We keep getting asked for a machine that stacks facing bricks, because the brickworks can't find people to do it by hand any more. I'd like you to design a four-axis palletizing robot arm, with its own stand and a brick gripper. It lifts a pack of 64 perforated bricks, each 200 x 100 x 50 mm, and sets it on pallets that stand on the floor all round the robot. A pack weighs 83 kg, measures about 410 x 440 mm and is 400 mm high. Rows can differ in length by a few millimetres.

Payload is 160 kg, gripper and bricks together, at 3.14 m from the swing axis. It should swing at 130°/s through a full turn, and turn the pack at 300°/s, at least half a turn either way. The pack has to stay level everywhere and land within 2 mm of the same spot each time. The grip needs at least one and a half times the force that a full-speed swing asks for, and it must hold if the air fails. Keep the tool face to ISO 9409-1-160-6-M10, since some customers will fit their own tools. The bought controller stands behind the robot and gives us 200 V three-phase, 12 kW; the halls have 6 bar air. The stand gets one square metre of concrete floor, and everything together must stay under 2.2 tonnes for the fork-lift.

These halls are full of abrasive dust and run two shifts, so greasing mustn't mean taking joints apart. We'd build 400 a year. It's a middle-priced machine: sturdy first, but not at any price. We have the usual machine builder's shop for machining, fabrication and paint, and can buy from foundries, forges, extruders, moulders, gear cutters, spring makers and the drive and pneumatics catalogues.

---

**What a pack at 3.14 m asks for**

With 83 kg of bricks, the gripper may weigh 77 kg. At 130°/s (2.27 rad/s) and full reach the pack is thrown outward with 2.27² × 3.165 = 16 m/s². With 0.5 g of lift on top of gravity, it pulls on the grip with about 83 × 22 = 1.8 kN.

The flange must stay level at all times, so three axes move the pack and a fourth turns it.

**Keeping the pack level and the shoulder light**

A gantry would need beams more than 6 m long to cover the same circle. A six-axis arm can hold the pack level by control, but it carries extra motors at the wrist. Its shoulder also sees the payload at its full lever: 160 × 9.81 × 2.775 = 4.4 kN m.

I use two parallelograms instead. The rear link keeps a rocker level at the elbow, and the forward link carries that level on to the wrist. When the shoulder moves, everything beyond the elbow only shifts, so the payload acts on 1.22 m: 1.9 kN m. The elbow's torque runs down the rear link into the turret.

The lower arm is 1,220 mm and the forearm 1,300 mm. With the shoulder 390 mm out and the flange 255 mm ahead of the wrist, the reach is 3,165 mm. The base plate's top is 910 mm high; at full reach the fingertips are then 910 + 450 − 257 − 1,055 = 48 mm above the floor.

The price is a heavy rear link. At 100° of forward lean its lever shrinks to 170 mm. The elbow's peak torque puts 12,250 / 0.170 = 72 kN into it, and the wrist's moment can add 11 kN. I design link and pins for 85 kN.

**Balancing the lower arm**

I estimate 330 kg beyond the elbow without payload, and 250 kg for the lower arm. With that arm horizontal the shoulder carries 490 × 9.81 × 1.22 + 250 × 9.81 × 0.61 = 7.4 kN m.

A counterweight 0.8 m behind the shoulder would need 700 kg to give 5.5 kN m, which breaks the mass limit and must be swung round too. Three nested springs do it in a can between the turret's horns. Together they give 75 N/mm: 14 kN with the arm upright, where they have almost no lever, and 29.4 kN on 186 mm, or 5.5 kN m, with the arm horizontal. That leaves the drive about 2 kN m. The outer spring's corrected shear stress reaches an estimated 570 MPa, so the springs are shot-peened and preset. Their fatigue life at 285 to 485 MPa, the usual range, is still to be shown for two shifts.

**Drives**

At the tool, 1 arcminute of play in the swing is already 0.9 mm. That rules out ordinary planetary gearboxes, and I buy cycloidal reducers.

- **Shoulder and elbow:** a 40 N m motor through 159:1 at 0.8 efficiency gives 5.1 kN m, above the reducer's rated 4.9 kN m. The elbow needs about 3.4 kN m, of which the payload takes 160 × 9.81 × 1.30 = 2.0 kN m. At 135°/s the motor turns at 3,580 rpm of its 4,000.
- **Swing:** the same motor drives a hollow reducer through a spur stage, 155:1 in all. With an estimated 3,300 kg m² at full reach, 12,250 N m would reach full speed in 0.6 s, but the motor would then have to give 35 kW. The controller must hold it to 10 kW: full torque up to 37°/s and less beyond, so that the ramp takes 1.15 s.
- **Tool:** 78:1 takes the 12 N m motor to 745 N m, against the reducer's 490 N m. At 300°/s it turns at 3,880 rpm.

Each motor has a brake. At the elbow, 35 × 159 = 5.6 kN m holds the 3.4 kN m.

**Castings, and where aluminium pays**

At 400 a year, sand casting suits the large hollow links: patterns are cheap, and only the seats are milled. Turret, lower arm, both links and the balancer's can are ductile iron. Rocker, forearm and wrist housing are aluminium, since their weight hangs on the arm. The forearm's 14 mm walls see about 15 MPa at 400 mm from the elbow under peak torque; the section at the first window sees about 20 MPa before its notch, and its fatigue has to be worked out before release. Thick bosses need risers or chills; ribs inside the lower arm feed those that a riser can't reach.

The stand is welded from plate and 150 mm square tube, with its four caps milled to one plane. Pins are turned, gears hobbed and case-hardened, and flat covers laser-cut.

**A full turn with a hard stop**

A fixed stop would take its own width out of the 360°. Here the turret's striker throws a dog over by 28° either way before it meets the block. An overrun at full speed bends the striker, which then has to be renewed. Whether it can absorb the 3,300 × 2.27² / 2 = 8.5 kJ with the brake has to be worked out before release; if not, it must be thicker. The buyer hasn't yet agreed to renewing it.

**Gripping perforated bricks**

Suction would hold only the top layer. Two jaws therefore press on all four layers, with eight fingers each. A 100 mm cylinder at 5.5 bar, set from the halls' 6, pulls each jaw in with 4.05 kN, of which I count 3.75 kN. At a friction of 0.5 both jaws hold 3.75 kN, twice the 1.8 kN needed.

Sponge pads 20 mm thick, squeezed by 6 mm, take up uneven rows. A pinion between two racks centres the jaws, and each opens by 25 mm. Piloted check valves keep the pressure if the air fails. A sprung tray steadies the top layer.

**Dust, grease and lines**

Twelve tapered roller bearings carry the links, wrist and balancer, each behind a shaft seal on a hardened sleeve. The lips look outward, so old grease leaves and dust stays out. Thirteen nipples feed pivots and reducers.

Eight lines rise through the hollow swing axis and twist in a plastic liner. The elbow motor's leads follow the rear link in a conduit. The wrist's lines pass through the hollow elbow pin and the forearm. A rotary union with a slip ring takes air and signals past the turning tool.

**Bought parts**

Motors, reducers, bearings, seals, guides, cylinders, valves, connectors and the rotary union come from catalogues. The main and swing reducers have flanges made to order, which ties us to one supplier.

**Assembly and service**

1. Weld the stand, mill its caps and bolt on the base plate, the swing reducer and the stop.
2. Lower the turret, and fit the swing gearing and motor from below.
3. Add the lower arm, the rocker with the forward link already pinned to it, and the forearm, with their drives.
4. Close the balancer in a press, hang it, and jack its rod out until the pin enters.
5. Pin the rear link at both ends, then the wrist to the forearm and to the forward link.
6. Fit the harness, and build up the gripper.

An 8 mm pin through two reamed holes sets each axis to zero. The swing's cable seal can be renewed from above.

**Check against the brief**

- **Reach 3.14 m:** met, 3,165 mm. There the pack's foot comes down to 35 mm, below a EUR pallet's 144 mm deck.
- **Payload 160 kg:** the static torque is enough by estimate; the rest is to be tested. At full swing speed the payload tilts the wrist reducer with 160 × 16 × 0.7 = 1.8 kN m, and with about 2.2 kN m when full torque brakes it from full speed; its bearings' rating has to allow both. The supplier still has to give that rating, and the robot can't be released before. If it falls short, a larger wrist reducer is needed, which the model below doesn't have. The gripper comes to about 75 kg, which leaves only some 2 kg; it must be weighed.
- **Speeds:** the motors reach them, at 3,350 rpm for the swing and 3,880 rpm for the tool, of 4,000. The reducers' outputs then turn at 21.7 and 50 rpm; the supplier must confirm both, or faster reducers are needed.
- **Turns:** met, 360° of swing and 270° of tool either way.
- **Level pack:** met in geometry, as each link is as long as its arm; the tilt from tolerances and bending under load has to be worked out.
- **Within 2 mm:** to be tested.
- **Grip of 1.5 times:** 2 times at full speed and about 1.8 times when full torque brakes the swing from there, both at a friction of 0.5, and 1.9 and 1.7 times for the least pressed layers, with 108 N a finger; the friction of dusty bricks is to be tested.
- **Air failure:** the check valves are there; how long they hold is to be tested.
- **Uneven rows:** to be tested.
- **Tool face:** met for the threads, the pin hole, the 100 mm register and the rim. The flange is 240 mm across, which would keep out a tool that centres on the standard's 200 mm rim, so its first 8 mm are turned to 200 mm. The hole for the zero pin lies 105 mm from the axis, 1 mm clear of that rim and 2 mm inside the edge of the reducer's case. A tool that reaches out over it needs a 9 mm hole there, as the gripper has, or comes off for zeroing.
- **12 kW:** to be tested. The motors' ratings add up to 19.2 kW, but they don't all work fully at once. The swing alone, though, would need 12,250 × 2.27 / 0.8 = 35 kW from its motor at full torque and full speed, so the controller must hold that motor to 10 kW. This leaves 2 kW for losses and the other axes, while the elbow's 3.4 kN m at 135°/s takes 10 kW; the controller must also slow the lift during the ramp.
- **One square metre:** met, with a 900 mm square floor plate.
- **Under 2.2 t:** about 1.8 t by estimate, to be weighed.
- **Greasing:** met for the arm; at the wrist, two flat covers come off first.
- **Dust over two shifts:** to be tested. The elbow's cable cover is open round its conduit, and the forearm at its two windows. Only lines and a sealed bearing lie behind them, but the test has to show how the lines wear in the dust that gets in. The jaws' rails and racks lie open; covers and grease points for them aren't in the model yet.
- **Cost:** not costed.

design.py (build123d, millimetres) builds the pieces and their assembly, and ends with product, the parts list, where each made piece names the folder of its shop programs. Its other words: bodies: what moves as one, the first standing still; joins: how the copies of a body hold; joints: a tree, each at 0 in the pose drawn; holds_by: the pair that keeps a setting, or hand, or load; loose: taken away before the rest moves; stops: copies that meet at the end of a range; loops: pins that close a linkage; couples: gears, screws, belts and cables; followers: pushed along until they touch; springs: their two ends; cables: drawn only; order: each copy with the way it comes from, and how far; show: about six seconds of the product at work; stands: false if it is held, hung or bolted down; mounted: what a wall, door or bench holds; pushed: stays until it is moved on; yearly: how many are made in a year; spec: the ratings, loads, sizes and flows of such a product; drives: what moves each axis; tools: tool points with their payload; unit: two parts of one bought reducer or screw; tolerances: datums, sizes and fits that matter, by piece. Part 1 of 6:

FILE: design.py
"""Four-axis palletizing robot, 160 kg at 3.14 m, on its stand, with a finger gripper for brick packs.

The links are drawn from the side: X along the link, Y across it, and Z along the joint axes, measured from the
plane of the swing axis toward the motors. Castings are drawn as they leave the sand, and then machined.
"""

import math
from dataclasses import dataclass
from functools import cache

from build123d import *


# ---------------------------------------------------------------- skeleton
BASE_TOP = 910
SHOULDER = (390, 450)  # from the swing axis and the top of the base plate
LOWER_ARM, FOREARM = 1220, 1300
REAR_CRANK, FRONT_CRANK = (-550, 270), (505, 285)  # short sides of the two parallelograms
TOOL_OUT, TOOL_DROP = 255, 257
TRUNNION, BALANCER_CRANK, BALANCER_Z = (-500, 462), 190, -85
LEAN, RISE = 33, 7  # the lower arm leans back; the forearm rises
LEAN_BACK, LEAN_FORWARD, RISE_UP, RISE_DOWN, SWING, TOOL_TURN = 44, 100, 10, 126, 180, 270
LINK_FOOT = (SHOULDER[0] + REAR_CRANK[0], SHOULDER[1] + REAR_CRANK[1])
OVERTRAVEL, LUG_ANGLE = 1, -88  # from the end of a range to its buffer
MASTERING = 8  # a pin of this size passes two reamed holes when an axis stands at its zero
PAYLOAD = 160

# ---------------------------------------------------------------- foundry and machine shop
DRAFT, POCKET_DRAFT, STOCK, PILOT = 1.5, 2, 4, 6.75
EDGE_BREAK, ROUGH_BREAK, RIM = 0.5, 1, 3  # chamfers on laser-cut edges and on those of cast pads and plasma cuts; radius at the rims of cast pockets and windows
POINT = 0.5 / math.tan(math.radians(59))  # length of a drill's point, in diameters
PITCH = {3: 0.5, 4: 0.7, 5: 0.8, 6: 1, 8: 1.25, 10: 1.5, 12: 1.75, 16: 2, 20: 2.5, 24: 3}
CLEAR = {3: 3.4, 4: 4.5, 5: 5.5, 6: 6.6, 8: 9, 10: 11, 12: 13.5, 16: 17.5, 20: 22}
CAP_HEAD = {3: (5.5, 2.5), 4: (7, 3), 5: (8.5, 4), 6: (10, 5), 8: (13, 6), 10: (16, 8), 12: (18, 10), 16: (24, 14), 20: (30, 17)}  # ISO 4762: head, key

# ---------------------------------------------------------------- stand and base
FLOOR_SIDE, FLOOR_THICK, FLOOR_OPENING = 900, 30, (560, 400)  # the opening is for grout and the controller's cables
LEG, LEG_WALL, LEG_CORNER, LEG_LENGTH, LEG_PITCH = 150, 8, 16, 800, (460, 610)
PAD_SIDE, PAD_THICK, PAD_STOCK = 170, 25, 5
BASE_HALF, BASE_CUT, BASE_THICK = 418, 135, 55
GEAR_CASE_FOOT, GEAR_CASE_PARTING = -100, -70
STOP_PIVOT, STOP_REACH, STOP_SWING, STOP_PIN, STRIKER_AT, STRIKER_BORE = 365, 85, 28, (20, 80), 280, 42

# ---------------------------------------------------------------- drives
MAIN_RATIO = 159
MAIN_FLANGE, MAIN_FLANGE_THICK, MAIN_PILOT, MAIN_NECK, MAIN_OUTPUT, MAIN_LENGTH = 370, 26, 320, 300, 260, 100
MAIN_RING, MAIN_RING_COUNT, MAIN_BOLTS, MAIN_BOLT_COUNT = 345, 24, 200, 12
ADAPTER_D, ADAPTER_RING, ADAPTER_BOSS, ADAPTER_HIGH = 388, 28, 280, 52
SWING_RATIO, SWING_MODULE, SWING_TEETH = 37.34, 2.5, (116, 28)
SWING_CASE, SWING_CASE_HIGH, SWING_PILOT, SWING_RING, SWING_OUTPUT, SWING_SEAT, SWING_BOLTS = 500, 80, 440, 470, 380, 92, 270
TOOL_RATIO, TOOL_MODULE, TOOL_TEETH = 32.54, 2, (62, 26)
TOOL_CASE, TOOL_RING, TOOL_PILOT, TOOL_OUTPUT, TOOL_BOLTS = 222, 204, 160, 130, 78
TOOL_FACE, TOOL_CASE_FOOT, TOOL_CASE_TOP, TOOL_SEAT = 25, 48, 62, 122  # heights above the tool flange's face
SWING_CENTRES, TOOL_CENTRES = SWING_MODULE * sum(SWING_TEETH) / 2, TOOL_MODULE * sum(TOOL_TEETH) / 2
BACKLASH, REGISTER_PLAY = 0.1, 0.04  # registers are H7 at the nominal size; the play is that of the h7 spigots
DOWEL_ROOM = 0.6  # the register centres a reducer; the dowel only clocks it for its screws
FLANGE_D, FLANGE_THICK, FLANGE_RIM, FLANGE_CIRCLE, FLANGE_REGISTER = 240, 30, (200, 8), 160, 100  # ISO 9409-1-160-6-M10; the rim at the tool end: diameter and length

# ---------------------------------------------------------------- bearings (bore, outside, width)
PIVOT_BEARING = (50, 80, 20)  # 32010 X
CONE_ABUTMENT, CAGE_ROOM = 56, 4  # its cage stands out past the cone's small face: the largest shoulder there, and the room that stays free
PIVOT_SEAL, SEAL_ROOM = (60, 80, 7), 8  # a shaft seal closes each seat; its lip looks outward, so that old grease gets out and no dust gets in
PIVOT_DEPTH = PIVOT_BEARING[2] + SEAL_ROOM
SUPPORT_BEARING = (70, 125, 24)  # 6214
ELBOW_BEARING, PRESSER_THICK, NIP = (300, 360, 25), 13, 0.1  # RB 30025; each ring stands NIP proud of its seat, and a bolted ring clamps it
SWING_GEAR_BEARING, TOOL_GEAR_BEARING = (100, 125, 13), (50, 65, 7)  # 61820, 61810
SEAT_GRIP, JOURNAL_GRIP = 0.05, 0.02  # interference of pressed rings: P7 and m5
PIVOT_SHOULDER, PIN_SHANK, PIN_FLANGE, PIN_CIRCLE = 72, 60, 104, 84
SUPPORT_SHANK, SUPPORT_FLANGE, SUPPORT_CIRCLE, SUPPORT_REACH, STUB_REACH = 84, 150, 120, 45, 43

# ---------------------------------------------------------------- places along the joint axes
SHOULDER_SEAT, ELBOW_SEAT = 138, 172  # faces under the reducers' flanges
COWL_R, COWL_Z = 224, (88, 243)
LUG_Z = (143, 211)  # the turret's lug and the rocker's tail, inside the rear link's forks
LINK_Z, LINK_FORK_Z = (112, 242), (139, 215)
HORN_Z, LEFT_CHEEK_Z = (100, 138), (-308, -270)
HUB_Z, FORK_Z, EAR_Z = (-242, 80), (-180, 84), (-258, 138)
FOREARM_LEFT, FOREARM_HALF, NOSE_HALF, NOSE_GAP = -170, 68, 72, 64
ROD_Z, FRAME_Z, FRONT_BOSS_Z, WRIST_HORN_Z = (84, 110), (114, 144), (114, 222), (114, 182)
LOWER_WALL, FOREARM_WALL, LINK_WALL = 10, 14, 9

# ---------------------------------------------------------------- balancer, along its rod from the trunnions
CAN_D, CAN_WALL, CAN_BACK, CAN_FRONT, CAN_HALF = 350, 10, -290, 185, 180
TUBE_D, TUBE_BORE, TUBE_REGISTER, TUBE_SUNK = 245, 233, 240, 5
HEAD_AT, HEAD_SIDE, HEAD_THICK, TIE_PITCH = 555, 256, 45, 206  # the tie nuts take 150 N m
ROD_D, ROD_LENGTH, EYE_REACH, PISTON_D, PISTON_THICK, SPRING_STEP = 45, 840, 80, 221, 25, 5
LINER, SPRING_GUIDE = (232.6, 5, 820), (82, 5, 500)  # outside, wall, length; the piston runs in the liner, which holds the outer spring straight
# Hot-coiled from peeled bar to alternate hands, with ground ends, shot-peened and preset. Together 75 N/mm: 14 kN with the lower arm upright, 32 kN and 5640 N m at full forward lean.
# Over that stroke their shear stress, with the curvature factor of EN 13906, runs from 245 to 570 MPa; over the usual 30 to 80 degrees, from 285 to 485 MPa.
SPRINGS = {"Outer spring": (26, 216, 16, 975), "Inner spring": (19, 158, 22, 980), "Core spring": (14, 114, 31, 970)}  # wire, outside, active coils, free length

# ---------------------------------------------------------------- harness
CONDUIT, CLAMP_HIGH, CLAMP_PITCH = 42, 45, 84
MOTOR_LINES = ((18, -5, 0), (7, 9.5, 0))  # diameter and place in the bundle: a main motor's power and encoder leads
WRIST_LINES = ((11, -6, -6), (7, 6, -6), (7, -6, 6), (10, 6, 6))  # power, encoder, field bus and air
AXIS_WAYS = [Rot(0, 0, a) * Pos(15, 0) * Rot(0, 0, 90) for a in (60, 300, 180)]  # of the shoulder's, elbow's and wrist's bundles in the swing axis
LINE_CLAMP, LINE_CLAMP_SCREWS = (24, 52, 36), [(0, -20), (0, 20)]
LEAD_CLAMP_AT, LEAD_CLAMP_HIGH, SWITCH_LEAD = 95, 56, 5

# ---------------------------------------------------------------- gripper, down from the tool flange's face
DISC_D, DISC_THICK, POST_CIRCLE, POST_D, POST_LENGTH, CAGE_THICK = 290, 18, 250, 32, 100, 15
NECK, NECK_WALL, NECK_CORNER, NECK_LENGTH, NECK_PITCH = 160, 5, 10, 212, 126
POST_SPIGOT, POST_SUNK, NECK_SPIGOT, NECK_SUNK = 16, 3, 159, 2  # they locate and clock the stack
# Screws in aluminium are tightened to 5 (M5), 8 (M6), 20 (M8), 40 (M10) and 65 N m (M12). An M10 then pulls with 22 kN: 40 MPa on a post's shoulder, 100 MPa under its washer.
STACK_WASHER = (10.5, 20, 2)  # ISO 7089
UNION_D, UNION_LENGTH, UNION_PILOT, UNION_FLANGE = 78, 90, 70, 6
DECK, DECK_THICK = (730, 540), 12
BEAM, BEAM_WALL, BEAM_LENGTH, BEAM_Y, GAUGE_X = (40, 120), 4, 670, 245, -220
RAIL, RAIL_Y, RAIL_LENGTH, CARRIAGE, GUIDE_HIGH, CARRIAGE_X = (23, 22), 140, 520, (84, 48), 40, (93, 179)  # size 25; two carriages a rail take a jaw's tilt as a couple
RAIL_SUNK, CARRIAGE_SUNK, SEAT_ROOM = 2, 3, 2  # milled seats; the rails and one pair of carriages of each jaw are pushed against a shoulder, and the other pair follows
BRICK, BRICK_JOINT, PACK_TOP = (200, 100, 50), 1, -668
PACK_HALF, ROW_PITCH = 4 * (BRICK[2] + BRICK_JOINT), 55
FINGER, FINGER_WALL, FINGER_PITCH, FINGER_GAP = (45, 30), 3, 53, 20
FINGER_TOP, FINGER_TIP, JAW_PLATE_FOOT, JAW_PLATE_THICK = -410, -1055, -770, 3
FINGER_SCREW_Z, NUT_BAR, JAW_PLATE_SCREW_Z = (-425, -530), (30, 10, 130), (-560, -750)
# Sponge rubber with a skin, 45 kPa at a quarter of its thickness. Each layer has its own pad, the lower ones longer, as the fingers bend: from the top, 122, 108, 131 and 108 N a finger.
PAD_PROFILE, PAD_SQUEEZE = (40, 20), 6
FINGER_PADS = {"Finger pad": (68, (2, 3)), "Upper finger pad": (48, (0, 1))}  # length, and the layers that they lie on
CARRIER, CARRIER_WALL, CARRIER_LENGTH, GUSSET, GUSSET_THICK, GUSSET_Y = (150, 150), 15, 436, (130, 130), 12, 104
JAW_RESERVE = 15  # stroke left when the pads are squeezed: for the fingers' spring and for short bricks
CYLINDER_BORE, CYLINDER_SIDE, CYLINDER_LENGTH, CYLINDER_PITCH, JAW_STROKE = 100, 116, 107, 89, 40  # ISO 21287
CYLINDER_Z, HANGER = -495, (40, 120, 205)
RACK_MODULE, RACK_TEETH, RACK_SIDE, RACK_X, PINION_Y = 1.5, 16, 15, (-35, 165), 88  # a pinion between two racks keeps the jaws centred
TRAY_POST_Y, TRAY_FOOT, TRAY_DROP, TRAY_LIFT = 190, -650, 12, 20  # the pack lifts the tray off its stop by TRAY_DROP
TRAY_PAD, TRAY_SPRING, TRAY_SPRING_FITTED = (370, 420, 20), (2.2, 28, 11, 78), 60  # the two springs press with 45 N


# ---------------------------------------------------------------- outlines and cast bodies


def polar(r, degrees, x=0.0, y=0.0):
    return x + r * math.cos(math.radians(degrees)), y + r * math.sin(math.radians(degrees))


def ring(circle, count, start=0.0):
    """Points evenly spaced on a bolt circle."""
    return [polar(circle / 2, start + 360 * k / count) for k in range(count)]


def grid(across, along):
    """The four corners of a centred rectangle, anticlockwise."""
    return [(-across / 2, -along / 2), (across / 2, -along / 2), (across / 2, along / 2), (-across / 2, along / 2)]


def octagon(half, flat):
    return [(-flat, -half), (flat, -half), (half, -flat), (half, flat), (flat, half), (-flat, half), (-half, flat), (-half, -flat)]


def top(z, x=0.0, y=0.0):
    """A face that looks along +Z."""
    return Plane((x, y, z), x_dir=(1, 0, 0), z_dir=(0, 0, 1))


def under(z, x=0.0, y=0.0):
    """A face that looks along -Z."""
    return Plane((x, y, z), x_dir=(1, 0, 0), z_dir=(0, 0, -1))


def facing(way, x, y, z):
    """A face that looks along X or Y."""
    return Plane((x, y, z), x_dir=(0, 1, 0) if way[0] else (1, 0, 0), z_dir=way)


def radial(r, degrees, z, x=0.0, y=0.0):
    """A face that looks away from an axis along Z."""
    return Plane((*polar(r, degrees, x, y), z), x_dir=(0, 0, 1), z_dir=(*polar(1, degrees), 0))


def corners(points):
    """The rolls of a belt for a polygon (x, y, corner radius) that runs anticlockwise."""
    rolls = []
    for before, (x, y, r), after in zip(points[-1:] + points[:-1], points, points[1:] + points[:1]):
        a, b = ((Vector(p[:2]) - Vector(x, y)).normalized() for p in (before, after))
        centre = Vector(x, y) + (a + b).normalized() * (r / math.sin(math.acos(a.dot(b)) / 2))
        rolls.append((centre.X, centre.Y, math.copysign(r, b.cross(a).Z)))
    return rolls


def oblong(x0, y0, x1, y1, r):
    return corners([(x0, y0, r), (x1, y0, r), (x1, y1, r), (x0, y1, r)])


def run_normal(a, ra, b, rb):
    """The angle, in radians, at which a belt's straight run from roll a to roll b looks outward."""
    return math.atan2((b - a).Y, (b - a).X) - math.acos((ra - rb) / (b - a).length)


def belt(rolls, inset=0.0):
    """The face inside a belt laid anticlockwise round rolls (x, y, r); a negative r presses it in from outside."""
    rolls = [(Vector(x, y), r - inset) for x, y, r in rolls]
    if len(rolls) == 1:
        return Face(Wire.make_circle(rolls[0][1], Plane(rolls[0][0])))
    runs, edges = [], []
    for (a, ra), (b, rb) in zip(rolls, rolls[1:] + rolls[:1]):
        turn = run_normal(a, ra, b, rb)
        out = Vector(math.cos(turn), math.sin(turn))
        runs.append((a + out * ra, b + out * rb))
    for (start, end), (following, _) in zip(runs, runs[1:] + runs[:1]):
        edges += [Edge.make_line(start, end), Edge.make_tangent_arc(end, end - start, following)]
    return Face(Wire(edges))


def slab(rolls, z0, z1, widest, edge=0.0, inset=0.0, widths=None, draft=DRAFT):
    """A cast body from z0 to z1, with draft both ways from z = widest and its far edges rounded. widths: its outline in X and Z, as corners."""
    levels = sorted({z0, widest, z1})
    body = Solid.make_loft([belt(rolls, inset + abs(z - widest) * math.tan(math.radians(draft))).outer_wire().moved(Pos(0, 0, z)) for z in levels], ruled=True)
    if widths:
        body = body.intersect(Solid.extrude(Plane.XZ.offset(-1000) * belt(corners(widths)), (0, -2000, 0))).solid()
    if edge:
        walls = [f for f in body.faces() if any(abs(v.Z - widest) < 1e-4 for v in f.vertices())]
        rims = {e for f in walls for e in f.edges() if all(abs(v.Z - widest) > 1e-4 for v in e.vertices())}
        body = body.fillet(edge, sorted(rims, key=lambda e: tuple(e.center())))
    return body


def boss(on, d, height, edge=0.0):
    """A round boss with draft, which rises by height to the face on."""
    return on * slab([(0, 0, d / 2)], -height, 0, -height, edge)


def well(on, d, depth, edge=0.0):
    """The sand of a round pocket or hole that is cast into the face on."""
    return on * slab([(0, 0, d / 2)], -depth, 0, 0, edge, draft=POCKET_DRAFT)


def hollow_out(casting, sand, edge=RIM):
    """Takes the sand of a pocket or window out of the casting that is being built, and rounds its rim."""
    add(sand, mode=Mode.SUBTRACT)
    fillet(casting.edges(Select.NEW), edge)


def half_section(points):
    """A sketch to revolve about Z, from (diameter, z)."""
    return Face(Wire.make_polygon([(d / 2, 0, z) for d, z in points]))


# ---------------------------------------------------------------- machined features


class Round:
    """A feature that is its section, turned about its axis."""

    def cutter(self):
        return Solid.revolve(half_section(self.section()), 360, Axis.Z)


@dataclass
class Facing(Round):
    """A round face, cut down to the plane on; open: a hole that is in its middle already."""
    name: str
    on: Plane
    d: float
    open: float = 0
    stock: float = STOCK
    walled: bool = False
    at: tuple = ((0, 0),)

    def section(self):
        return [(0, 0), (self.d, 0), (self.d, self.stock + 1), (0, self.stock + 1)]


@dataclass
class Bore(Round):
    """A round seat sunk into the plane on; lead: the chamfer at its mouth; fit: it is finished to H7; back: it is cut through the hole, from the other side."""
    name: str
    on: Plane
    d: float
    depth: float
    open: float = 0
    lead: float = 0
    fit: bool = False
    back: bool = False
    at: tuple = ((0, 0),)

    def section(self):
        mouth = [(self.d, -self.lead)] if self.lead else []
        return [(0, -self.depth), (self.d, -self.depth), *mouth, (self.d + 2 * self.lead + (1 if self.lead else 0), 0.5), (0, 0.5)]


@dataclass
class Track:
    """A groove sunk into the plane on; its middle line is a square with round corners."""
    name: str
    on: Plane
    side: float
    corner: float
    width: float
    depth: float
    at: tuple = ((0, 0),)

    def cutter(self):
        line = oblong(-self.side / 2, -self.side / 2, self.side / 2, self.side / 2, self.corner)
        outer, inner = (belt(line, way * self.width / 2).outer_wire() for way in (-1, 1))
        return Solid.extrude(Face(outer, [inner]), (0, 0, -self.depth))


@dataclass
class Slot:
    """A slot along Y of the plane on, open at both ends."""
    name: str
    on: Plane
    width: float
    length: float
    depth: float
    at: tuple = ((0, 0),)

    def cutter(self):
        return Solid.extrude(Face.make_rect(self.width, self.length), (0, 0, -self.depth))


@dataclass
class EdgeBreak:
    """A chamfer along a rim of lines and arcs in the plane on; the metal lies to its left (side 1) or to its right (-1)."""
    name: str
    on: Plane
    rim: Wire
    size: float
    side: int = 1
    at: tuple = ((0, 0),)

    def cutter(self):
        start, out = self.rim @ 0, (self.rim % 0).cross(Vector(0, 0, self.side))
        section = [start + out * x + Vector(0, 0, z) for x, z in ((-self.size - 0.5, 0.5), (0.5, -self.size - 0.5), (0.5, 0.5))]
        return Solid.sweep(Face(Wire.make_polygon(section)), self.rim)


@dataclass
class Drilled(Round):
    """Holes of full diameter to depth, with the drill's point beyond; reamed if fit."""
    name: str
    on: Plane
    at: list
    d: float
    depth: float
    fit: bool = False

    def section(self):
        return [(0, -self.depth - POINT * self.d), (self.d, -self.depth), (self.d, 0.5), (0, 0.5)]


@dataclass
class Tapped(Round):
    """Metric threads to depth, coarse unless a fine pitch is given; the tap drill goes three pitches further."""
    name: str
    on: Plane
    at: list
    d: float
    depth: float
    fine: float = 0

    @property
    def pitch(self):
        return self.fine or PITCH[self.d]

    def section(self):
        drill, end = self.d - self.pitch, self.depth + 3 * self.pitch
        return [(0, -end - POINT * drill), (drill, -end), (drill, -self.depth), (self.d, -self.depth), (self.d, 0.5), (0, 0.5)]


def mastering_hole(on, depth):
    return Drilled("mastering hole", on, [(0, 0)], MASTERING, depth, fit=True)


def add_pads(pads):
    """Raises pads, with their machining stock, on the casting that is being built."""
    for *_, on, rolls, root in pads:
        add(on * slab(rolls, -root, STOCK, -root))


def pad_rim(rolls, high):
    """The outline of a cast pad that is faced so high above its widest line."""
    return belt(rolls, high * math.tan(math.radians(DRAFT))).outer_wire()


def pad_edge(name, on, rolls, high, at=((0, 0),)):
    return EdgeBreak(name, on, pad_rim(rolls, high), ROUGH_BREAK, at=at)


def plate_edges(name, rolls, thick, size=EDGE_BREAK, side=1):
    """Chamfers round an outline or an opening, on both faces of a plate."""
    return [EdgeBreak(name, on, belt([(x, way * y, r) for x, y, r in rolls[::way]]).outer_wire(), size, side) for way, on in ((-1, under(0)), (1, top(thick)))]


def run_out(rim):
    """A stretch of a rim, with an arc at each end on which the chamfer runs out into the air."""
    lead = JernArc(rim @ 0, -(rim % 0), 6, 45)
    return Wire([Edge.make_three_point_arc(lead @ 1, lead @ 0.5, lead @ 0), *rim.edges(), JernArc(rim @ 1, rim % 1, 6, -45).edge()])


def plug_seat(on):
    return Tapped("plug", on, [(0, 0)], 12, 12, fine=1.5)


def tooling_holes(points, *walls):
    """Holes along Z through the walls (outer z, inner z), for the screws that hold a casting on the mill's table"""
    return [Drilled("tooling holes", top(a) if a > b else under(a), [(x, y if a > b else -y) for x, y in points], PILOT, abs(a - b)) for a, b in walls]


def machine(features):
    """Cuts the features out of the part that is being built."""
    cutters = [feature.cutter().moved(feature.on.location * Pos(x, y)) for feature in features for x, y in feature.at]
    if cutters:
        add(cutters, mode=Mode.SUBTRACT)


@dataclass
class Turned:
    """A round piece from z = start: outside and inside are steps (diameter, length), with two diameters for a cone; lead chamfers the corners that stand out."""
    start: float
    outside: list
    inside: list = ()
    lead: float = 0.5

    def contour(self, inner=False):
        """The points (diameter, z) along the outside or the inside."""
        steps, way, z, points = (self.inside, -1, self.start, []) if inner else (self.outside, 1, self.start, [])
        ends = [d if isinstance(d, tuple) else (d, d) for d, _ in steps]
        for k, ((d0, d1), (_, length)) in enumerate(zip(ends, steps)):
            low, high = (self.lead * (d0 == d1 > 0) * (not 0 <= n < len(steps) or way * (d0 - ends[n][n < k]) > 3 * self.lead) for n in (k - 1, k + 1))
            points += [(d0 - 2 * way * low, z), (d0, z + low), (d1, z + length - high), (d1 - 2 * way * high, z + length)]
            z += length
        return list(dict.fromkeys(points))

    @property
    def end(self):
        return self.start + sum(length for _, length in self.outside)

    def sketch(self):
        return half_section(self.contour() + (self.contour(True) or [(0, self.start), (0, self.end)])[::-1])


@dataclass
class Folded:
    """Sheet with parallel bends at a radius of its thickness: the flats' lengths, the angles between them, and holes (flat, along, across, d)."""
    thick: float
    width: float
    flats: list
    angles: list
    holes: list

    def places(self):
        """Where each flat starts, on its underside."""
        places = [Location()]
        for length, angle in zip(self.flats, self.angles):
            centre = 2 * self.thick if angle > 0 else -self.thick
            places.append(places[-1] * Pos(length, 0, centre) * Rot(0, -angle, 0) * Pos(0, 0, -centre))
        return places


def turned(shape, features=()):
    with BuildPart() as piece:
        revolve(shape.sketch(), Axis.Z)
        machine(features)
    return piece.part


def folded(sheet):
    with BuildPart() as piece:
        for k, (place, length) in enumerate(zip(sheet.places(), sheet.flats)):
            with BuildSketch(Plane(place)):
                Rectangle(length, sheet.width, align=(Align.MIN, Align.CENTER))
                for flat, along, across, d in sheet.holes:
                    if flat == k:
                        with Locations((along, across)):
                            Circle(d / 2, mode=Mode.SUBTRACT)
            extrude(amount=sheet.thick)
            if k < len(sheet.angles):
                up = sheet.angles[k] > 0
                edge = place * Pos(length, 0, sheet.thick / 2) * Face.make_rect(sheet.width, sheet.thick, Plane.YZ)
                revolve(edge, Axis((length, 0, 2 * sheet.thick if up else -sheet.thick), (0, -1 if up else 1, 0)).located(place), abs(sheet.angles[k]))
    return piece.part


def plate(outline, thick, features=()):
    with BuildPart() as piece:
        extrude(outline, thick, dir=(0, 0, 1))
        machine(features)
    return piece.part


def holed(rolls, *holes):
    """A blank's outline, with groups of round holes (points, d)."""
    with BuildSketch() as blank:
        add(belt(rolls))
        for points, d in holes:
            with Locations(*points):
                Circle(d / 2, mode=Mode.SUBTRACT)
    return blank.sketch.face()


def box_tube(width, depth, wall, corner, length, features=()):
    with BuildPart() as tube:
        with BuildSketch():
            RectangleRounded(width, depth, corner)
            RectangleRounded(width - 2 * wall, depth - 2 * wall, corner - wall, mode=Mode.SUBTRACT)
        extrude(amount=length)
        machine(features)
    return tube.part


def round_tube(d, wall, length):
    return turned(Turned(0, [(d, length)], [(d - 2 * wall, length)], 0))


def tooth_gaps(module, teeth):
    """The ring that is cut away round an involute wheel, 20 degrees, with a tooth on +X."""
    pitch = module * teeth / 2
    base, root, tip = pitch * math.cos(math.radians(20)), pitch - 1.25 * module, pitch + 1.1 * module

    def half(r):
        roll = [math.tan(a) - a for a in (math.radians(20), math.acos(min(base / r, 1)))]
        return math.degrees((math.pi * module / 2 - BACKLASH) / (2 * pitch) + roll[0] - roll[1])

    radii, edges = (max(base, root), pitch, tip), []
    for k in range(teeth):
        middle, following = 360 * k / teeth, 360 * (k + 1) / teeth
        rising, falling = ([polar(r, middle + way * half(r)) for r in radii] for way in (-1, 1))
        floor = [falling[0], polar(root, middle + half(root)), polar(root, following - half(root)), polar(radii[0], following - half(radii[0]))]
        edges += [Edge.make_three_point_arc(*rising), Edge.make_line(rising[-1], falling[-1]), Edge.make_three_point_arc(*falling[::-1])]
        edges += [Edge.make_line(a, b) for a, b in zip(floor, floor[1:]) if math.dist(a, b) > 1e-6]
    return Face(Wire.make_circle(tip + module), [Wire(edges)])


def seats(frame, feature, sunk=0.0):
    """The places of the screws or pins in a feature's holes."""
    return [frame * feature.on.location * Pos(x, y, -sunk) for x, y in feature.at]


def spots(frames, points, z=0.0, turn=Location()):
    return [frame * Pos(x, y, z) * turn for frame in frames for x, y in points]


def sunk_heads(on, points, d):
    """Sinks the heads of a bought unit's own screws into the face on."""
    head, key = CAP_HEAD[d]
    with BuildSketch(on) as gaps:
        with Locations(*points):
            Circle(head / 2 + 1)
            Circle(head / 2, mode=Mode.SUBTRACT)
            RegularPolygon(key / 2, 6, major_radius=False)
    extrude(gaps.sketch, 3, dir=-on.z_dir, mode=Mode.SUBTRACT)


def line_holes(on, lines, depth):
    return [Bore("line", on, d, depth, at=[(x, y)]) for d, x, y in lines]


UP = (Align.CENTER, Align.CENTER, Align.MIN)
FLIP = Rot(180, 0, 0)
CENTRE = [(0, 0)]


# ---------------------------------------------------------------- servo motors


@dataclass(frozen=True)
class Servo:
    side: float
    across: float
    spigot: float
    circle: float
    screw: int
    length: float
    rotor: float
    shaft: float
    shaft_length: float
    key: float
    end_screw: int

    @property
    def holes(self):
        return ring(self.circle, 4, 45)

    @property
    def power_socket(self):
        return facing((0, -1, 0), 0, -self.side / 2 - 6, self.length - 26)

    @property
    def encoder_socket(self):
        return facing((0, -1, 0), 0, -ENCODER / 2, self.length + END_COVER + ENCODER_HIGH / 2)

    @property
    def eye_thread(self):
        return Bore("thread for an eye bolt or a clamp", facing((0, -1, 0), 0, -self.side / 2, LEAD_CLAMP_AT), 8, 14)

    def seat(self, on, open=0):
        """The register, with a step for the O-ring, and the four threads that take this motor."""
        return [Bore("motor register", on, self.spigot, 8, open=open, fit=True),
                Bore("O-ring step", on, self.spigot + 8.4, 2.4, open=self.spigot, lead=0.3),
                Tapped("motor screws", on, self.holes, self.screw, self.screw + 7)]


MAIN_SERVO = Servo(174, 230, 114.3, 200, 12, 215, 100, 35, 70, 10, 8)
WRIST_SERVO = Servo(130, 165, 110, 145, 8, 185, 70, 24, 40, 8, 6)
MOTOR_FLANGE, FRONT_HOUSING, END_COVER, ENCODER, ENCODER_HIGH, SHAFT_COLLAR, PLUG_THREAD = 19, 85, 30, 78, 30, 8, 36


@cache
def make_motor_stator(m):
    with BuildPart() as stator:
        with BuildSketch():
            Rectangle(m.side, m.side)
            Circle(m.across / 2, mode=Mode.INTERSECT)
        extrude(amount=FRONT_HOUSING)
        with BuildSketch(top(MOTOR_FLANGE)):
            with PolarLocations(m.circle / 2 + 20, 4, 45):
                SlotCenterToCenter(40, 2 * m.screw)
        extrude(amount=FRONT_HOUSING, mode=Mode.SUBTRACT)
        with BuildSketch():
            Rectangle(m.side, m.side)
            Rectangle(*[m.circle - 2.2 * m.screw] * 2, rotation=45, mode=Mode.INTERSECT)
        extrude(amount=m.length)
        with BuildSketch(top(FRONT_HOUSING)):  # seam between the front housing and the stack
            Circle(m.across)
            Rectangle(m.side - 3, m.side - 3, mode=Mode.SUBTRACT)
        extrude(amount=1.5, mode=Mode.SUBTRACT)
        with Locations(under(0)):
            Cylinder((m.spigot - REGISTER_PLAY) / 2, 6, align=UP)
        with Locations(m.power_socket.offset(-6)):
            Box(48, 48, 6, align=UP)
        room = Turned(-6, [(m.shaft + 5.06, 26), (m.rotor + 2, m.length - 85), (m.shaft + 5.06, 20), (m.side - 40, 45)], lead=0)
        revolve(room.sketch(), Axis.Z, mode=Mode.SUBTRACT)
        machine([Bore("screw holes", top(MOTOR_FLANGE), CLEAR[m.screw], MOTOR_FLANGE, at=m.holes), Bore("socket", m.power_socket, PLUG_THREAD, 10), m.eye_thread])
    return stator.part


@cache
def make_motor_rotor(m):
    with BuildPart() as rotor:
        shape = Turned(-m.shaft_length, [(m.shaft, m.shaft_length - SHAFT_COLLAR), (m.shaft + 5, SHAFT_COLLAR + 20.5), (m.rotor, m.length - 86), (m.shaft + 5, 62), (12, END_COVER + 12)])
        revolve(shape.sketch(), Axis.Z)
        with Locations((m.shaft / 2, 0, 4 - m.shaft_length)):
            Box(6, m.key, m.shaft_length - SHAFT_COLLAR - 8, align=UP)
        machine([Bore("end thread", under(-m.shaft_length), m.end_screw, 25)])
    return rotor.part


@cache
def make_motor_brake(m):
    return turned(Turned(m.length - 45, [(m.side - 40, 42)], [(m.shaft + 5.2, 42)]))


@cache
def make_motor_end_cover(m):
    with BuildPart() as cover:
        with BuildSketch(top(m.length)):
            Rectangle(m.side, m.side)
            Rectangle(*[m.circle - 2.2 * m.screw] * 2, rotation=45, mode=Mode.INTERSECT)
        extrude(amount=END_COVER)
        chamfer(cover.edges().group_by(Axis.Z)[-1], 5)
        sunk_heads(top(m.length + END_COVER), ring(m.side - 28, 4, 22.5), 5)
        machine([Bore("shaft", top(m.length + END_COVER), 16, END_COVER), Bore("hollow", under(m.length), m.side - 44, END_COVER - 8)])
    return cover.part


@cache
def make_motor_encoder(m):
    with BuildPart() as encoder:
        with BuildSketch(top(m.length + END_COVER)):
            RectangleRounded(ENCODER, ENCODER, 18)
        extrude(amount=ENCODER_HIGH)
        fillet(encoder.edges().group_by(Axis.Z)[-1], 5)
        sunk_heads(top(m.length + END_COVER + ENCODER_HIGH), grid(ENCODER - 26, ENCODER - 26), 3)
        machine([Bore("coupling", under(m.length + END_COVER), 12.2, 12), Bore("socket", m.encoder_socket, 12, 8)])
    return encoder.part


@cache
def make_power_plug():
    with BuildPart() as plug:
        revolve(Turned(-8, [(PLUG_THREAD, 8), (46, 20), (42, 48)], lead=2).sketch(), Axis.Z)
        with Locations(facing((0, -1, 0), 0, 0, 50)):
            Cylinder(15, 45, align=UP)
    return plug.part


@cache
def make_encoder_plug():
    return turned(Turned(-6, [(12, 6), (20, 14), (16, 26)], lead=1))


# ---------------------------------------------------------------- reducers
MAIN_CASE_HOLES = Bore("ring screws", top(MAIN_FLANGE_THICK), 13.5, MAIN_FLANGE_THICK, at=ring(MAIN_RING, MAIN_RING_COUNT))
MAIN_OUTPUT_HOLES = Bore("through bolts", top(32), 17.5, MAIN_LENGTH + 32, at=ring(MAIN_BOLTS, MAIN_BOLT_COUNT, 15))
MAIN_OUTPUT_HEADS = Bore("counterbores", top(32), 26, 10, at=MAIN_OUTPUT_HOLES.at)
MAIN_CASE_HEADS = Bore("counterbores", top(MAIN_FLANGE_THICK), 14, 9, at=ring(348, 2, 7.5))  # two screws hold the case until the adapter is on
MAIN_CASE_DOWEL, MAIN_OUTPUT_DOWEL = polar(MAIN_RING / 2, 97.5), polar(MAIN_BOLTS / 2, 0)
MAIN_PILOT_LENGTH, GREASE_ROOM, GREASE_WAY = 47, 170, 72  # used grease gathers in a recess of the output, and leaves through the link at this radius
MAIN_NECK_END = NIP - MAIN_PILOT_LENGTH - ELBOW_BEARING[2]
MAIN_NECK_THREADS = Bore("threads", under(MAIN_NECK_END), 6, 16, at=ring(282, 16))
ELBOW_BEARING_AT = ELBOW_SEAT - MAIN_PILOT_LENGTH - ELBOW_BEARING[2]
INPUT_TIP = -42


def o_ring_groove(bore, on):
    """Cuts the groove for an O-ring of 3 mm cord into a face."""
    with Locations(on):
        add(Solid.revolve(Turned(-2.4, [(bore + 8.4, 2.4)], [(bore, 2.4)], 0).sketch(), 360, Axis.Z), mode=Mode.SUBTRACT)


@cache
def make_main_reducer_case():
    with BuildPart() as case:
        pilot = MAIN_PILOT - REGISTER_PLAY
        outside = [(MAIN_NECK - 0.01, ELBOW_BEARING[2] - NIP), (pilot, MAIN_PILOT_LENGTH), (MAIN_FLANGE, MAIN_FLANGE_THICK), (pilot, 10)]  # the neck is h5
        revolve(Turned(MAIN_NECK_END, outside, [(MAIN_OUTPUT + 1, 20 - NIP), (274.1, 72), (MAIN_OUTPUT + 1, 16)]).sketch(), Axis.Z)
        o_ring_groove(pilot, top(MAIN_FLANGE_THICK))
        machine([MAIN_CASE_HOLES, MAIN_CASE_HEADS, MAIN_NECK_THREADS, Bore("case screws", MAIN_CASE_HEADS.on, 9, MAIN_FLANGE_THICK, at=MAIN_CASE_HEADS.at),
                 Bore("dowel", MAIN_CASE_HEADS.on, 10 + DOWEL_ROOM, MAIN_FLANGE_THICK, at=[MAIN_CASE_DOWEL])])
    return case.part


@cache
def make_main_reducer_output():
    with BuildPart() as output:
        revolve(Turned(-MAIN_LENGTH, [(MAIN_OUTPUT - REGISTER_PLAY, 48.05), (274, 71.9), (MAIN_OUTPUT, 12.05)], [(58, MAIN_LENGTH + 32)]).sketch(), Axis.Z)
        o_ring_groove(235, under(-MAIN_LENGTH))
        machine([MAIN_OUTPUT_HOLES, MAIN_OUTPUT_HEADS, Bore("grease room", under(-MAIN_LENGTH), GREASE_ROOM, 4), Bore("dowel", under(-MAIN_LENGTH, *MAIN_OUTPUT_DOWEL), 10 + DOWEL_ROOM, 8)])
    return output.part


@cache
def make_main_reducer_input():
    m = MAIN_SERVO
    shaft_end = MAIN_FLANGE_THICK + ADAPTER_HIGH - m.shaft_length
    with BuildPart() as gear:
        revolve(Turned(INPUT_TIP, [(40, 35), (56, shaft_end + 25 - INPUT_TIP)], [(9, shaft_end - INPUT_TIP), (m.shaft, 60)]).sketch(), Axis.Z)
        with Locations((m.shaft / 2, 0, shaft_end + 2)):
            Box(6.6, m.key, 60, align=UP, mode=Mode.SUBTRACT)
    return gear.part


SWING_CASE_HOLES = Bore("ring screws", top(SWING_CASE_HIGH), 20, 20, at=ring(SWING_RING, 24, 7.5))
SWING_OUTPUT_HOLES = Bore("through bolts", under(0), 26, 18, at=ring(SWING_BOLTS, 16))
SWING_GEAR_TOP, SWING_GEAR_WIDE, SWING_GEAR_SCREWS = -22, 22, ring(148, 6)
SWING_CASE_DOWEL, SWING_OUTPUT_DOWEL = (0, 238), polar(SWING_BOLTS / 2, 11.25)


def make_swing_reducer_case():
    with BuildPart() as case:
        revolve(Turned(-5, [(SWING_PILOT - REGISTER_PLAY, 5), (SWING_CASE, SWING_CASE_HIGH)], [(SWING_OUTPUT + 1, 15), (400.1, 60), (SWING_OUTPUT + 1, 10)], 1).sketch(), Axis.Z)
        o_ring_groove(445, under(0))
        machine([SWING_CASE_HOLES, Bore("ring screws", top(SWING_CASE_HIGH), 13.5, SWING_CASE_HIGH, at=SWING_CASE_HOLES.at), Bore("dowel", under(0, *SWING_CASE_DOWEL), 10 + DOWEL_ROOM, 13)])
    return case.part


def make_swing_reducer_output():
    with BuildPart() as output:
        revolve(Turned(0, [(SWING_OUTPUT, 10.05), (400, 59.9), (SWING_OUTPUT - REGISTER_PLAY, SWING_SEAT - 69.95)], [(130.1, 50), (140.1, 20.2), (110, SWING_SEAT - 70.2)]).sketch(), Axis.Z)
        o_ring_groove(325, top(SWING_SEAT))
        machine([SWING_OUTPUT_HOLES, Bore("through bolts", under(0), 17.5, SWING_SEAT, at=SWING_OUTPUT_HOLES.at),
                 Bore("grease room", top(SWING_SEAT), GREASE_ROOM, 4), Bore("dowel", top(SWING_SEAT, *SWING_OUTPUT_DOWEL), 10 + DOWEL_ROOM, 13)])
    return output.part


def make_swing_reducer_input():
    return turned(Turned(SWING_GEAR_TOP, [(170, 20), (130, 52.1), (140, 20)], [(96, 92.1)]), [Bore("threads", under(SWING_GEAR_TOP), 8, 17, at=SWING_GEAR_SCREWS)])


TOOL_CASE_HOLES = Bore("ring screws", under(TOOL_CASE_FOOT), 11, TOOL_CASE_TOP - TOOL_CASE_FOOT, at=ring(TOOL_RING, 8, -22.5))
TOOL_GEAR_FOOT, TOOL_GEAR_WIDE, TOOL_GEAR_SCREWS = 79, 16, ring(78, 6)
TOOL_OUTPUT_DOWEL, TOOL_MASTERING, TOOL_GREASE_WAY = polar(57, 135), polar(105, 90), (56, 240)  # the last: radius and angle


def make_wrist_reducer_case():
    with BuildPart() as case:
        revolve(Turned(33, [(184, TOOL_CASE_FOOT - 33), (TOOL_CASE - REGISTER_PLAY, TOOL_CASE_TOP - TOOL_CASE_FOOT), (TOOL_PILOT - REGISTER_PLAY, 6)],
                       [(TOOL_OUTPUT + 1, 5), (146.1, 25), (TOOL_OUTPUT + 1, 5)]).sketch(), Axis.Z)
        o_ring_groove(170, top(TOOL_CASE_TOP))
        machine([TOOL_CASE_HOLES, mastering_hole(under(TOOL_CASE_FOOT, *TOOL_MASTERING), 10)])
    return case.part


def make_wrist_reducer_output():
    with BuildPart() as output:
        revolve(Turned(TOOL_FACE, [(TOOL_OUTPUT - REGISTER_PLAY, 13.05), (146, 24.9), (TOOL_OUTPUT, 5.05)], [(48, 20), (62.1, 10.2), (56.1, 12.8)]).sketch(), Axis.Z)
        o_ring_groove(55, under(TOOL_FACE))
        machine([Bore("threads", under(TOOL_FACE), 10, 18, at=ring(TOOL_BOLTS, 8)), Bore("dowel", under(TOOL_FACE, *TOOL_OUTPUT_DOWEL), 6 + DOWEL_ROOM, 9),
                 Bore("grease way", under(TOOL_FACE, *polar(*TOOL_GREASE_WAY)), 5, 43)])
    return output.part


def make_wrist_reducer_input():
    return turned(Turned(45.1, [(62, 10), (56, 13.9), (92, 10)], [(48, 33.9)]), [Bore("threads", top(TOOL_GEAR_FOOT), 5, 10, at=TOOL_GEAR_SCREWS)])


# ---------------------------------------------------------------- standard parts


@cache
def make_cap_screw(d, length):
    head, key = CAP_HEAD[d]
    with BuildPart() as screw:
        tip = min(0.6, 0.12 * d)
        revolve(half_section([(0, -length), (d - 2 * tip, -length), (d, tip - length), (d, 0), (head, 0), (head, 0.9 * d), (head - 0.18 * d, d), (0, d)]), Axis.Z)
        with BuildSketch(top(d)):
            RegularPolygon(key / 2, 6, major_radius=False)
        extrude(amount=-0.55 * d, mode=Mode.SUBTRACT)
    return screw.part


@cache
def make_nut():
    with BuildPart() as nut:
        with BuildSketch():
            RegularPolygon(15, 6, major_radius=False)
        extrude(amount=18)
        revolve(half_section([(20, 0), (29.8, 0), (35, 2), (35, 16), (29.8, 18), (20, 18)]), Axis.Z, mode=Mode.INTERSECT)
    return nut.part


@cache
def make_stop_nut(d):
    flats, body, high = {6: (10, 5.2, 7), 8: (13, 6.8, 9.2)}[d]  # ISO 7040
    with BuildPart() as nut:
        with BuildSketch():
            RegularPolygon(flats / 2, 6, major_radius=False)
        extrude(amount=body)
        Cylinder(0.45 * flats, high, align=UP)
        Cylinder(d / 2, high, align=UP, mode=Mode.SUBTRACT)
    return nut.part


@cache
def make_floor_anchor():
    with BuildPart() as anchor:
        revolve(Turned(-FLOOR_THICK, [(20, FLOOR_THICK), (50, 4), (20, 34)]).sketch(), Axis.Z)  # the length in the concrete is left off
        with BuildSketch(top(4)):
            RegularPolygon(15, 6, major_radius=False)
        extrude(amount=18)
    return anchor.part


@cache
def make_ring(bore, outside, width):
    """A shaft seal, bush or washer."""
    return turned(Turned(0, [(outside, width)], [(bore, width)], 0.3))


@cache
def make_o_ring(bore):
    with BuildPart() as seal:
        Torus(bore / 2 + 1.5, 1.5)
    return seal.part


@cache
def make_grease_nipple():
    with BuildPart() as nipple:
        revolve(Turned(-6, [(8, 6), (4.5, 8), (6.5, 4)]).sketch(), Axis.Z)
        with BuildSketch():
            RegularPolygon(5.5, 6, major_radius=False)
        extrude(amount=4)
    return nipple.part


@cache
def make_outlet_plug():
    with BuildPart() as plug:
        revolve(Turned(-10, [(12, 10)]).sketch(), Axis.Z)
        with BuildSketch():
            RegularPolygon(3, 6, major_radius=False)
        extrude(amount=-5, mode=Mode.SUBTRACT)
    return plug.part


@cache
def make_dowel(d=10, length=24):
    return turned(Turned(0, [(d, length)], lead=d / 10))


@cache
def make_stop_dowel():
    return turned(Turned(0, [(STOP_PIN[0] + JOURNAL_GRIP, STOP_PIN[1])], lead=2), [Bore("pulling thread", top(STOP_PIN[1]), 10, 18)])


@cache
def make_inner_ring(bore, outside, width):
    """With its rollers and cage."""
    depth = outside - bore
    return turned(Turned(0, [(bore + 0.4 * depth, 0.15 * width), (bore + 0.7 * depth - 0.04, 0.7 * width), (bore + 0.4 * depth, 0.15 * width)], [(bore, width)], 0.3))


@cache
def make_outer_ring(bore, outside, width):
    depth = outside - bore
    return turned(Turned(0, [(outside, width)], [(bore + 0.6 * depth, 0.14 * width), (bore + 0.7 * depth, 0.72 * width), (bore + 0.6 * depth, 0.14 * width)], 0.3))


def make_elbow_outer_ring():
    """A groove round it leads the grease to two holes into the raceway."""
    _, outside, width = ELBOW_BEARING
    with BuildPart() as outer:
        add(make_outer_ring(*ELBOW_BEARING))
        revolve(Turned(width / 2 - 2, [(outside + 1, 4)], [(outside - 3, 4)], 0).sketch(), Axis.Z, mode=Mode.SUBTRACT)
        machine([Bore("grease hole", radial(outside / 2, a, width / 2), 3, 10) for a in (90, 270)])
    return outer.part


CLAMP_HOLES = Bore("screws", top(10), 9, 10, at=[(0, -CLAMP_PITCH / 2), (0, CLAMP_PITCH / 2)])
OUTLET_HOLES = Bore("screws", top(6), 6.6, 6, at=grid(68, 56))


@cache
def make_conduit_clamp():
    """The conduit runs along X."""
    with BuildPart() as clamp:
        with BuildSketch():
            RectangleRounded(28, CLAMP_PITCH + 26, 6)
        extrude(amount=10)
        with BuildSketch(Plane.YZ):
            Rectangle(40, CLAMP_HIGH, align=(Align.CENTER, Align.MIN))
            Rectangle(16, CLAMP_HIGH + 52, align=(Align.CENTER, Align.MIN))
            with Locations((0, CLAMP_HIGH)):
                Circle(CONDUIT / 2 + 9)
                Circle(CONDUIT / 2 + 0.5, mode=Mode.SUBTRACT)
        extrude(amount=13, both=True)
        with Locations(facing((0, 1, 0), 0, 0, CLAMP_HIGH + 41)):
            Cylinder(7, 34)
        machine([CLAMP_HOLES])
    return clamp.part


@cache
def make_conduit_elbow():
    """The conduit leaves along +Y."""
    with BuildPart() as elbow:
        with BuildSketch():
            RectangleRounded(84, 72, 8)
        extrude(amount=6)
        Cylinder(24, CLAMP_HIGH, align=UP)
        with Locations(facing((0, 1, 0), 0, -30, CLAMP_HIGH)):
            add(Solid.revolve(Turned(0, [(52, 65), (56, 30)], lead=4).sketch(), 360, Axis.Z))
        machine([OUTLET_HOLES, Bore("inlet", under(0), 38, CLAMP_HIGH + 5), Bore("outlet", facing((0, 1, 0), 0, 65, CLAMP_HIGH), CONDUIT + 1, 87)])
    return elbow.part


LINE_WAY = facing((1, 0, 0), 0, 0, LINE_CLAMP[2] / 2)
LEAD_WAY = facing((0, 1, 0), -MOTOR_LINES[0][1], 0, LEAD_CLAMP_HIGH)


@cache
def make_line_clamp():
    """Two shells round a slit rubber insert, drawn closed; the lines run along X."""
    with BuildPart() as clamp:
        with BuildSketch():
            RectangleRounded(*LINE_CLAMP[:2], 5)
        extrude(amount=LINE_CLAMP[2])
        machine([*line_holes(LINE_WAY.offset(LINE_CLAMP[0] / 2), WRIST_LINES, LINE_CLAMP[0]), Bore("screws", top(LINE_CLAMP[2]), CLEAR[5], LINE_CLAMP[2], at=LINE_CLAMP_SCREWS)])
    return clamp.part


@cache
def make_lead_clamp():
    """It holds a motor's two leads in line with the plug; they run along Y."""
    with BuildPart() as clamp:
        revolve(Turned(-12, [(8, 12)], lead=0).sketch(), Axis.Z)
        with BuildSketch():
            RegularPolygon(6.5, 6, major_radius=False)
        extrude(amount=LEAD_CLAMP_HIGH - 11)
        with BuildSketch(LEAD_WAY):
            SlotOverall(38, 26)
        extrude(amount=8, both=True)
        machine(line_holes(LEAD_WAY.offset(8), MOTOR_LINES, 16))
    return clamp.part


# ---------------------------------------------------------------- stand
LEGS = grid(*LEG_PITCH)
ANCHORS = Drilled("anchor holes", top(FLOOR_THICK), grid(790, 790) + grid(790, 300), 24, FLOOR_THICK + 1)
FLOOR_OUTLINE, FLOOR_WINDOW = (corners([(x, y, r) for x, y in grid(*sides)]) for sides, r in (((FLOOR_SIDE, FLOOR_SIDE), 20), (FLOOR_OPENING, 50)))
FLOOR_EDGES = plate_edges("plate", FLOOR_OUTLINE, FLOOR_THICK, ROUGH_BREAK) + plate_edges("opening", FLOOR_WINDOW, FLOOR_THICK, ROUGH_BREAK, -1)
PAD_THREADS = Tapped("base screws", top(PAD_THICK), [(-35, 0), (35, 0)], 20, PAD_THICK + 5)
PAD_OUTLINE = oblong(-PAD_SIDE / 2, -PAD_SIDE / 2, PAD_SIDE / 2, PAD_SIDE / 2, 25)
PAD_EDGE = pad_edge("underside", under(0), PAD_OUTLINE, 0)


def floor_plate_blank():
    with BuildSketch() as blank:
        add(belt(FLOOR_OUTLINE))
        add(belt(FLOOR_WINDOW), mode=Mode.SUBTRACT)
    return blank.sketch.face()

def make_floor_plate():
    return plate(floor_plate_blank(), FLOOR_THICK, [ANCHORS, *FLOOR_EDGES])


@cache
def make_stand_column():
    return box_tube(LEG, LEG, LEG_WALL, LEG_CORNER, LEG_LENGTH)


def column_cap_blank():
    return holed(PAD_OUTLINE)


@cache
def make_column_cap():
    return plate(column_cap_blank(), PAD_THICK, [PAD_THREADS, PAD_EDGE])


# ---------------------------------------------------------------- base plate
BASE_FLAT, BASE_PARTING = BASE_HALF - BASE_CUT, -26
BASE_OUTLINE = corners([(x, y, 12) for x, y in octagon(BASE_HALF, BASE_FLAT)])
BASE_SCREWS = [(x + dx, y) for x, y in LEGS for dx, _ in PAD_THREADS.at]
CARRYING_PADS = grid(690, 340)  # take the fork-lift brackets
GEAR_CASE_SCREWS = [polar(176, a) for a in (60, 100, 140, 180, 220, 260, 300)] + [(288, 0)]
GEAR_CASE_DOWEL = polar(176, 80)  # clocks the case; the gear's bearing centres it
STOP_SCREWS, STOP_DOWELS, STOP_PIN_SUNK = [(-52, -16), (52, -16)], [(-54, 22), (54, 22), (0, 0)], 22  # from the dog's pivot, which is the last dowel
SWITCH, SWITCH_SCREWS, SWITCH_SEAT = (90, 30, 30), [(-30, 0), (30, 0)], Plane(Rot(0, 0, 192) * Pos(352, 0))  # the swing's reference switch, which sees the striker pass
BOX_X, BOX_SCREW_Y = -330, 158
SWING_MASTERING = (-90, 290)
BASE_FOOT, BOX_PAD, CARRYING_PAD, SWITCH_PAD = (oblong(-x, -y, x, y, r) for x, y, r in ((75, 75, 50), (45, 20, 15), (52, 58, 10), (47, 18, 8)))
REDUCER_PAD, STOP_PAD = [(0, 0, SWING_CASE / 2 + 5)], oblong(-75, -STOP_PIVOT - 45, 75, 66 - STOP_PIVOT, 10)
GEAR_CASE_PAD = [(0, 0, 198), (155, -139, -10), (SWING_CENTRES, 0, 131), (155, 139, -10)]
PAD_ROOTS = (-28, -8)  # of the pads below and above
BASE_HEADS = Bore("counterbores", top(-STOCK), 34, 21, open=24, lead=ROUGH_BREAK, at=BASE_SCREWS)
BASE_OPEN_HOLES = [
    Tapped("bracket screws", top(0), [(x + dx, y + dy) for x, y in CARRYING_PADS for dx, dy in grid(44, 44)], 12, 20),
    Tapped("threads for a cable guard", top(-STOCK, 0, -340), [(x + dx, dy) for x in (-150, 150) for dx, dy in grid(36, 44)], 10, 14),
    mastering_hole(top(-STOCK, *SWING_MASTERING), 16),
]
BASE_COUNTERSINKS = [EdgeBreak(holes.name, holes.on, Wire.make_circle(holes.d / 2), EDGE_BREAK, -1, holes.at) for holes in BASE_OPEN_HOLES]
BASE_FEATURES = [
    Facing("feet", under(-BASE_THICK), 176, at=LEGS),
    Facing("gear case seat", under(-BASE_THICK), 410, open=280),
    Facing("gear case seat, motor side", under(-BASE_THICK, SWING_CENTRES), 266),
    Facing("box seats", under(-BASE_THICK, BOX_X), 104, at=[(0, -BOX_SCREW_Y), (0, BOX_SCREW_Y)]),
    Bore("gear room", under(-BASE_THICK), 306, BASE_THICK - 5, open=290),
    Bore("pinion room", under(-BASE_THICK, SWING_CENTRES), 90, 40),
    Tapped("gear case screws", under(-BASE_THICK), GEAR_CASE_SCREWS, 10, 20),
    Drilled("dowel", under(-BASE_THICK, *GEAR_CASE_DOWEL), [(0, 0)], 10, 13, fit=True),
    Tapped("box screws", under(-BASE_THICK, BOX_X), [(0, -BOX_SCREW_Y), (0, BOX_SCREW_Y)], 8, 16),
    Facing("reducer seat", top(0), 516, open=280),
    Facing("carrying pads", top(0), 152, at=CARRYING_PADS),
    Facing("stop seat", top(0, 0, 11 - STOP_PIVOT), 184),
    Facing("switch seat", SWITCH_SEAT, 104),
    Bore("gear room", top(0), 306, 6, open=290),
    Bore("reducer register", top(0), SWING_PILOT, 6, open=306, lead=0.5, fit=True),
    Drilled("base screws", top(-STOCK), BASE_SCREWS, 24, BASE_THICK - STOCK),
    BASE_HEADS,
    Tapped("reducer screws", top(0), SWING_CASE_HOLES.at, 12, 24),
    Drilled("reducer dowel", top(0), [SWING_CASE_DOWEL], 10, 13, fit=True),
    Tapped("stop screws", top(0, 0, -STOP_PIVOT), STOP_SCREWS, 16, 31),
    Drilled("stop dowels", top(0, 0, -STOP_PIVOT), STOP_DOWELS, STOP_PIN[0], STOP_PIN_SUNK + 1, fit=True),
    Tapped("switch screws", SWITCH_SEAT, SWITCH_SCREWS, 5, 12),
    *BASE_OPEN_HOLES,
    *[pad_edge(name, under(-BASE_THICK), rolls, BASE_THICK + PAD_ROOTS[0], at) for name, rolls, at in (
        ("feet", BASE_FOOT, LEGS), ("gear case seat", GEAR_CASE_PAD, CENTRE), ("box seats", BOX_PAD, [(BOX_X, -BOX_SCREW_Y), (BOX_X, BOX_SCREW_Y)]))],
    *[pad_edge(name, on, rolls, -PAD_ROOTS[1], at) for name, on, rolls, at in (
        ("reducer seat", top(0), REDUCER_PAD, CENTRE), ("carrying pads", top(0), CARRYING_PAD, CARRYING_PADS), ("stop seat", top(0), STOP_PAD, CENTRE), ("switch seat", SWITCH_SEAT, SWITCH_PAD, CENTRE))],
    *tooling_holes(grid(230, 720) + grid(700, 560), (-STOCK, -35)),
]
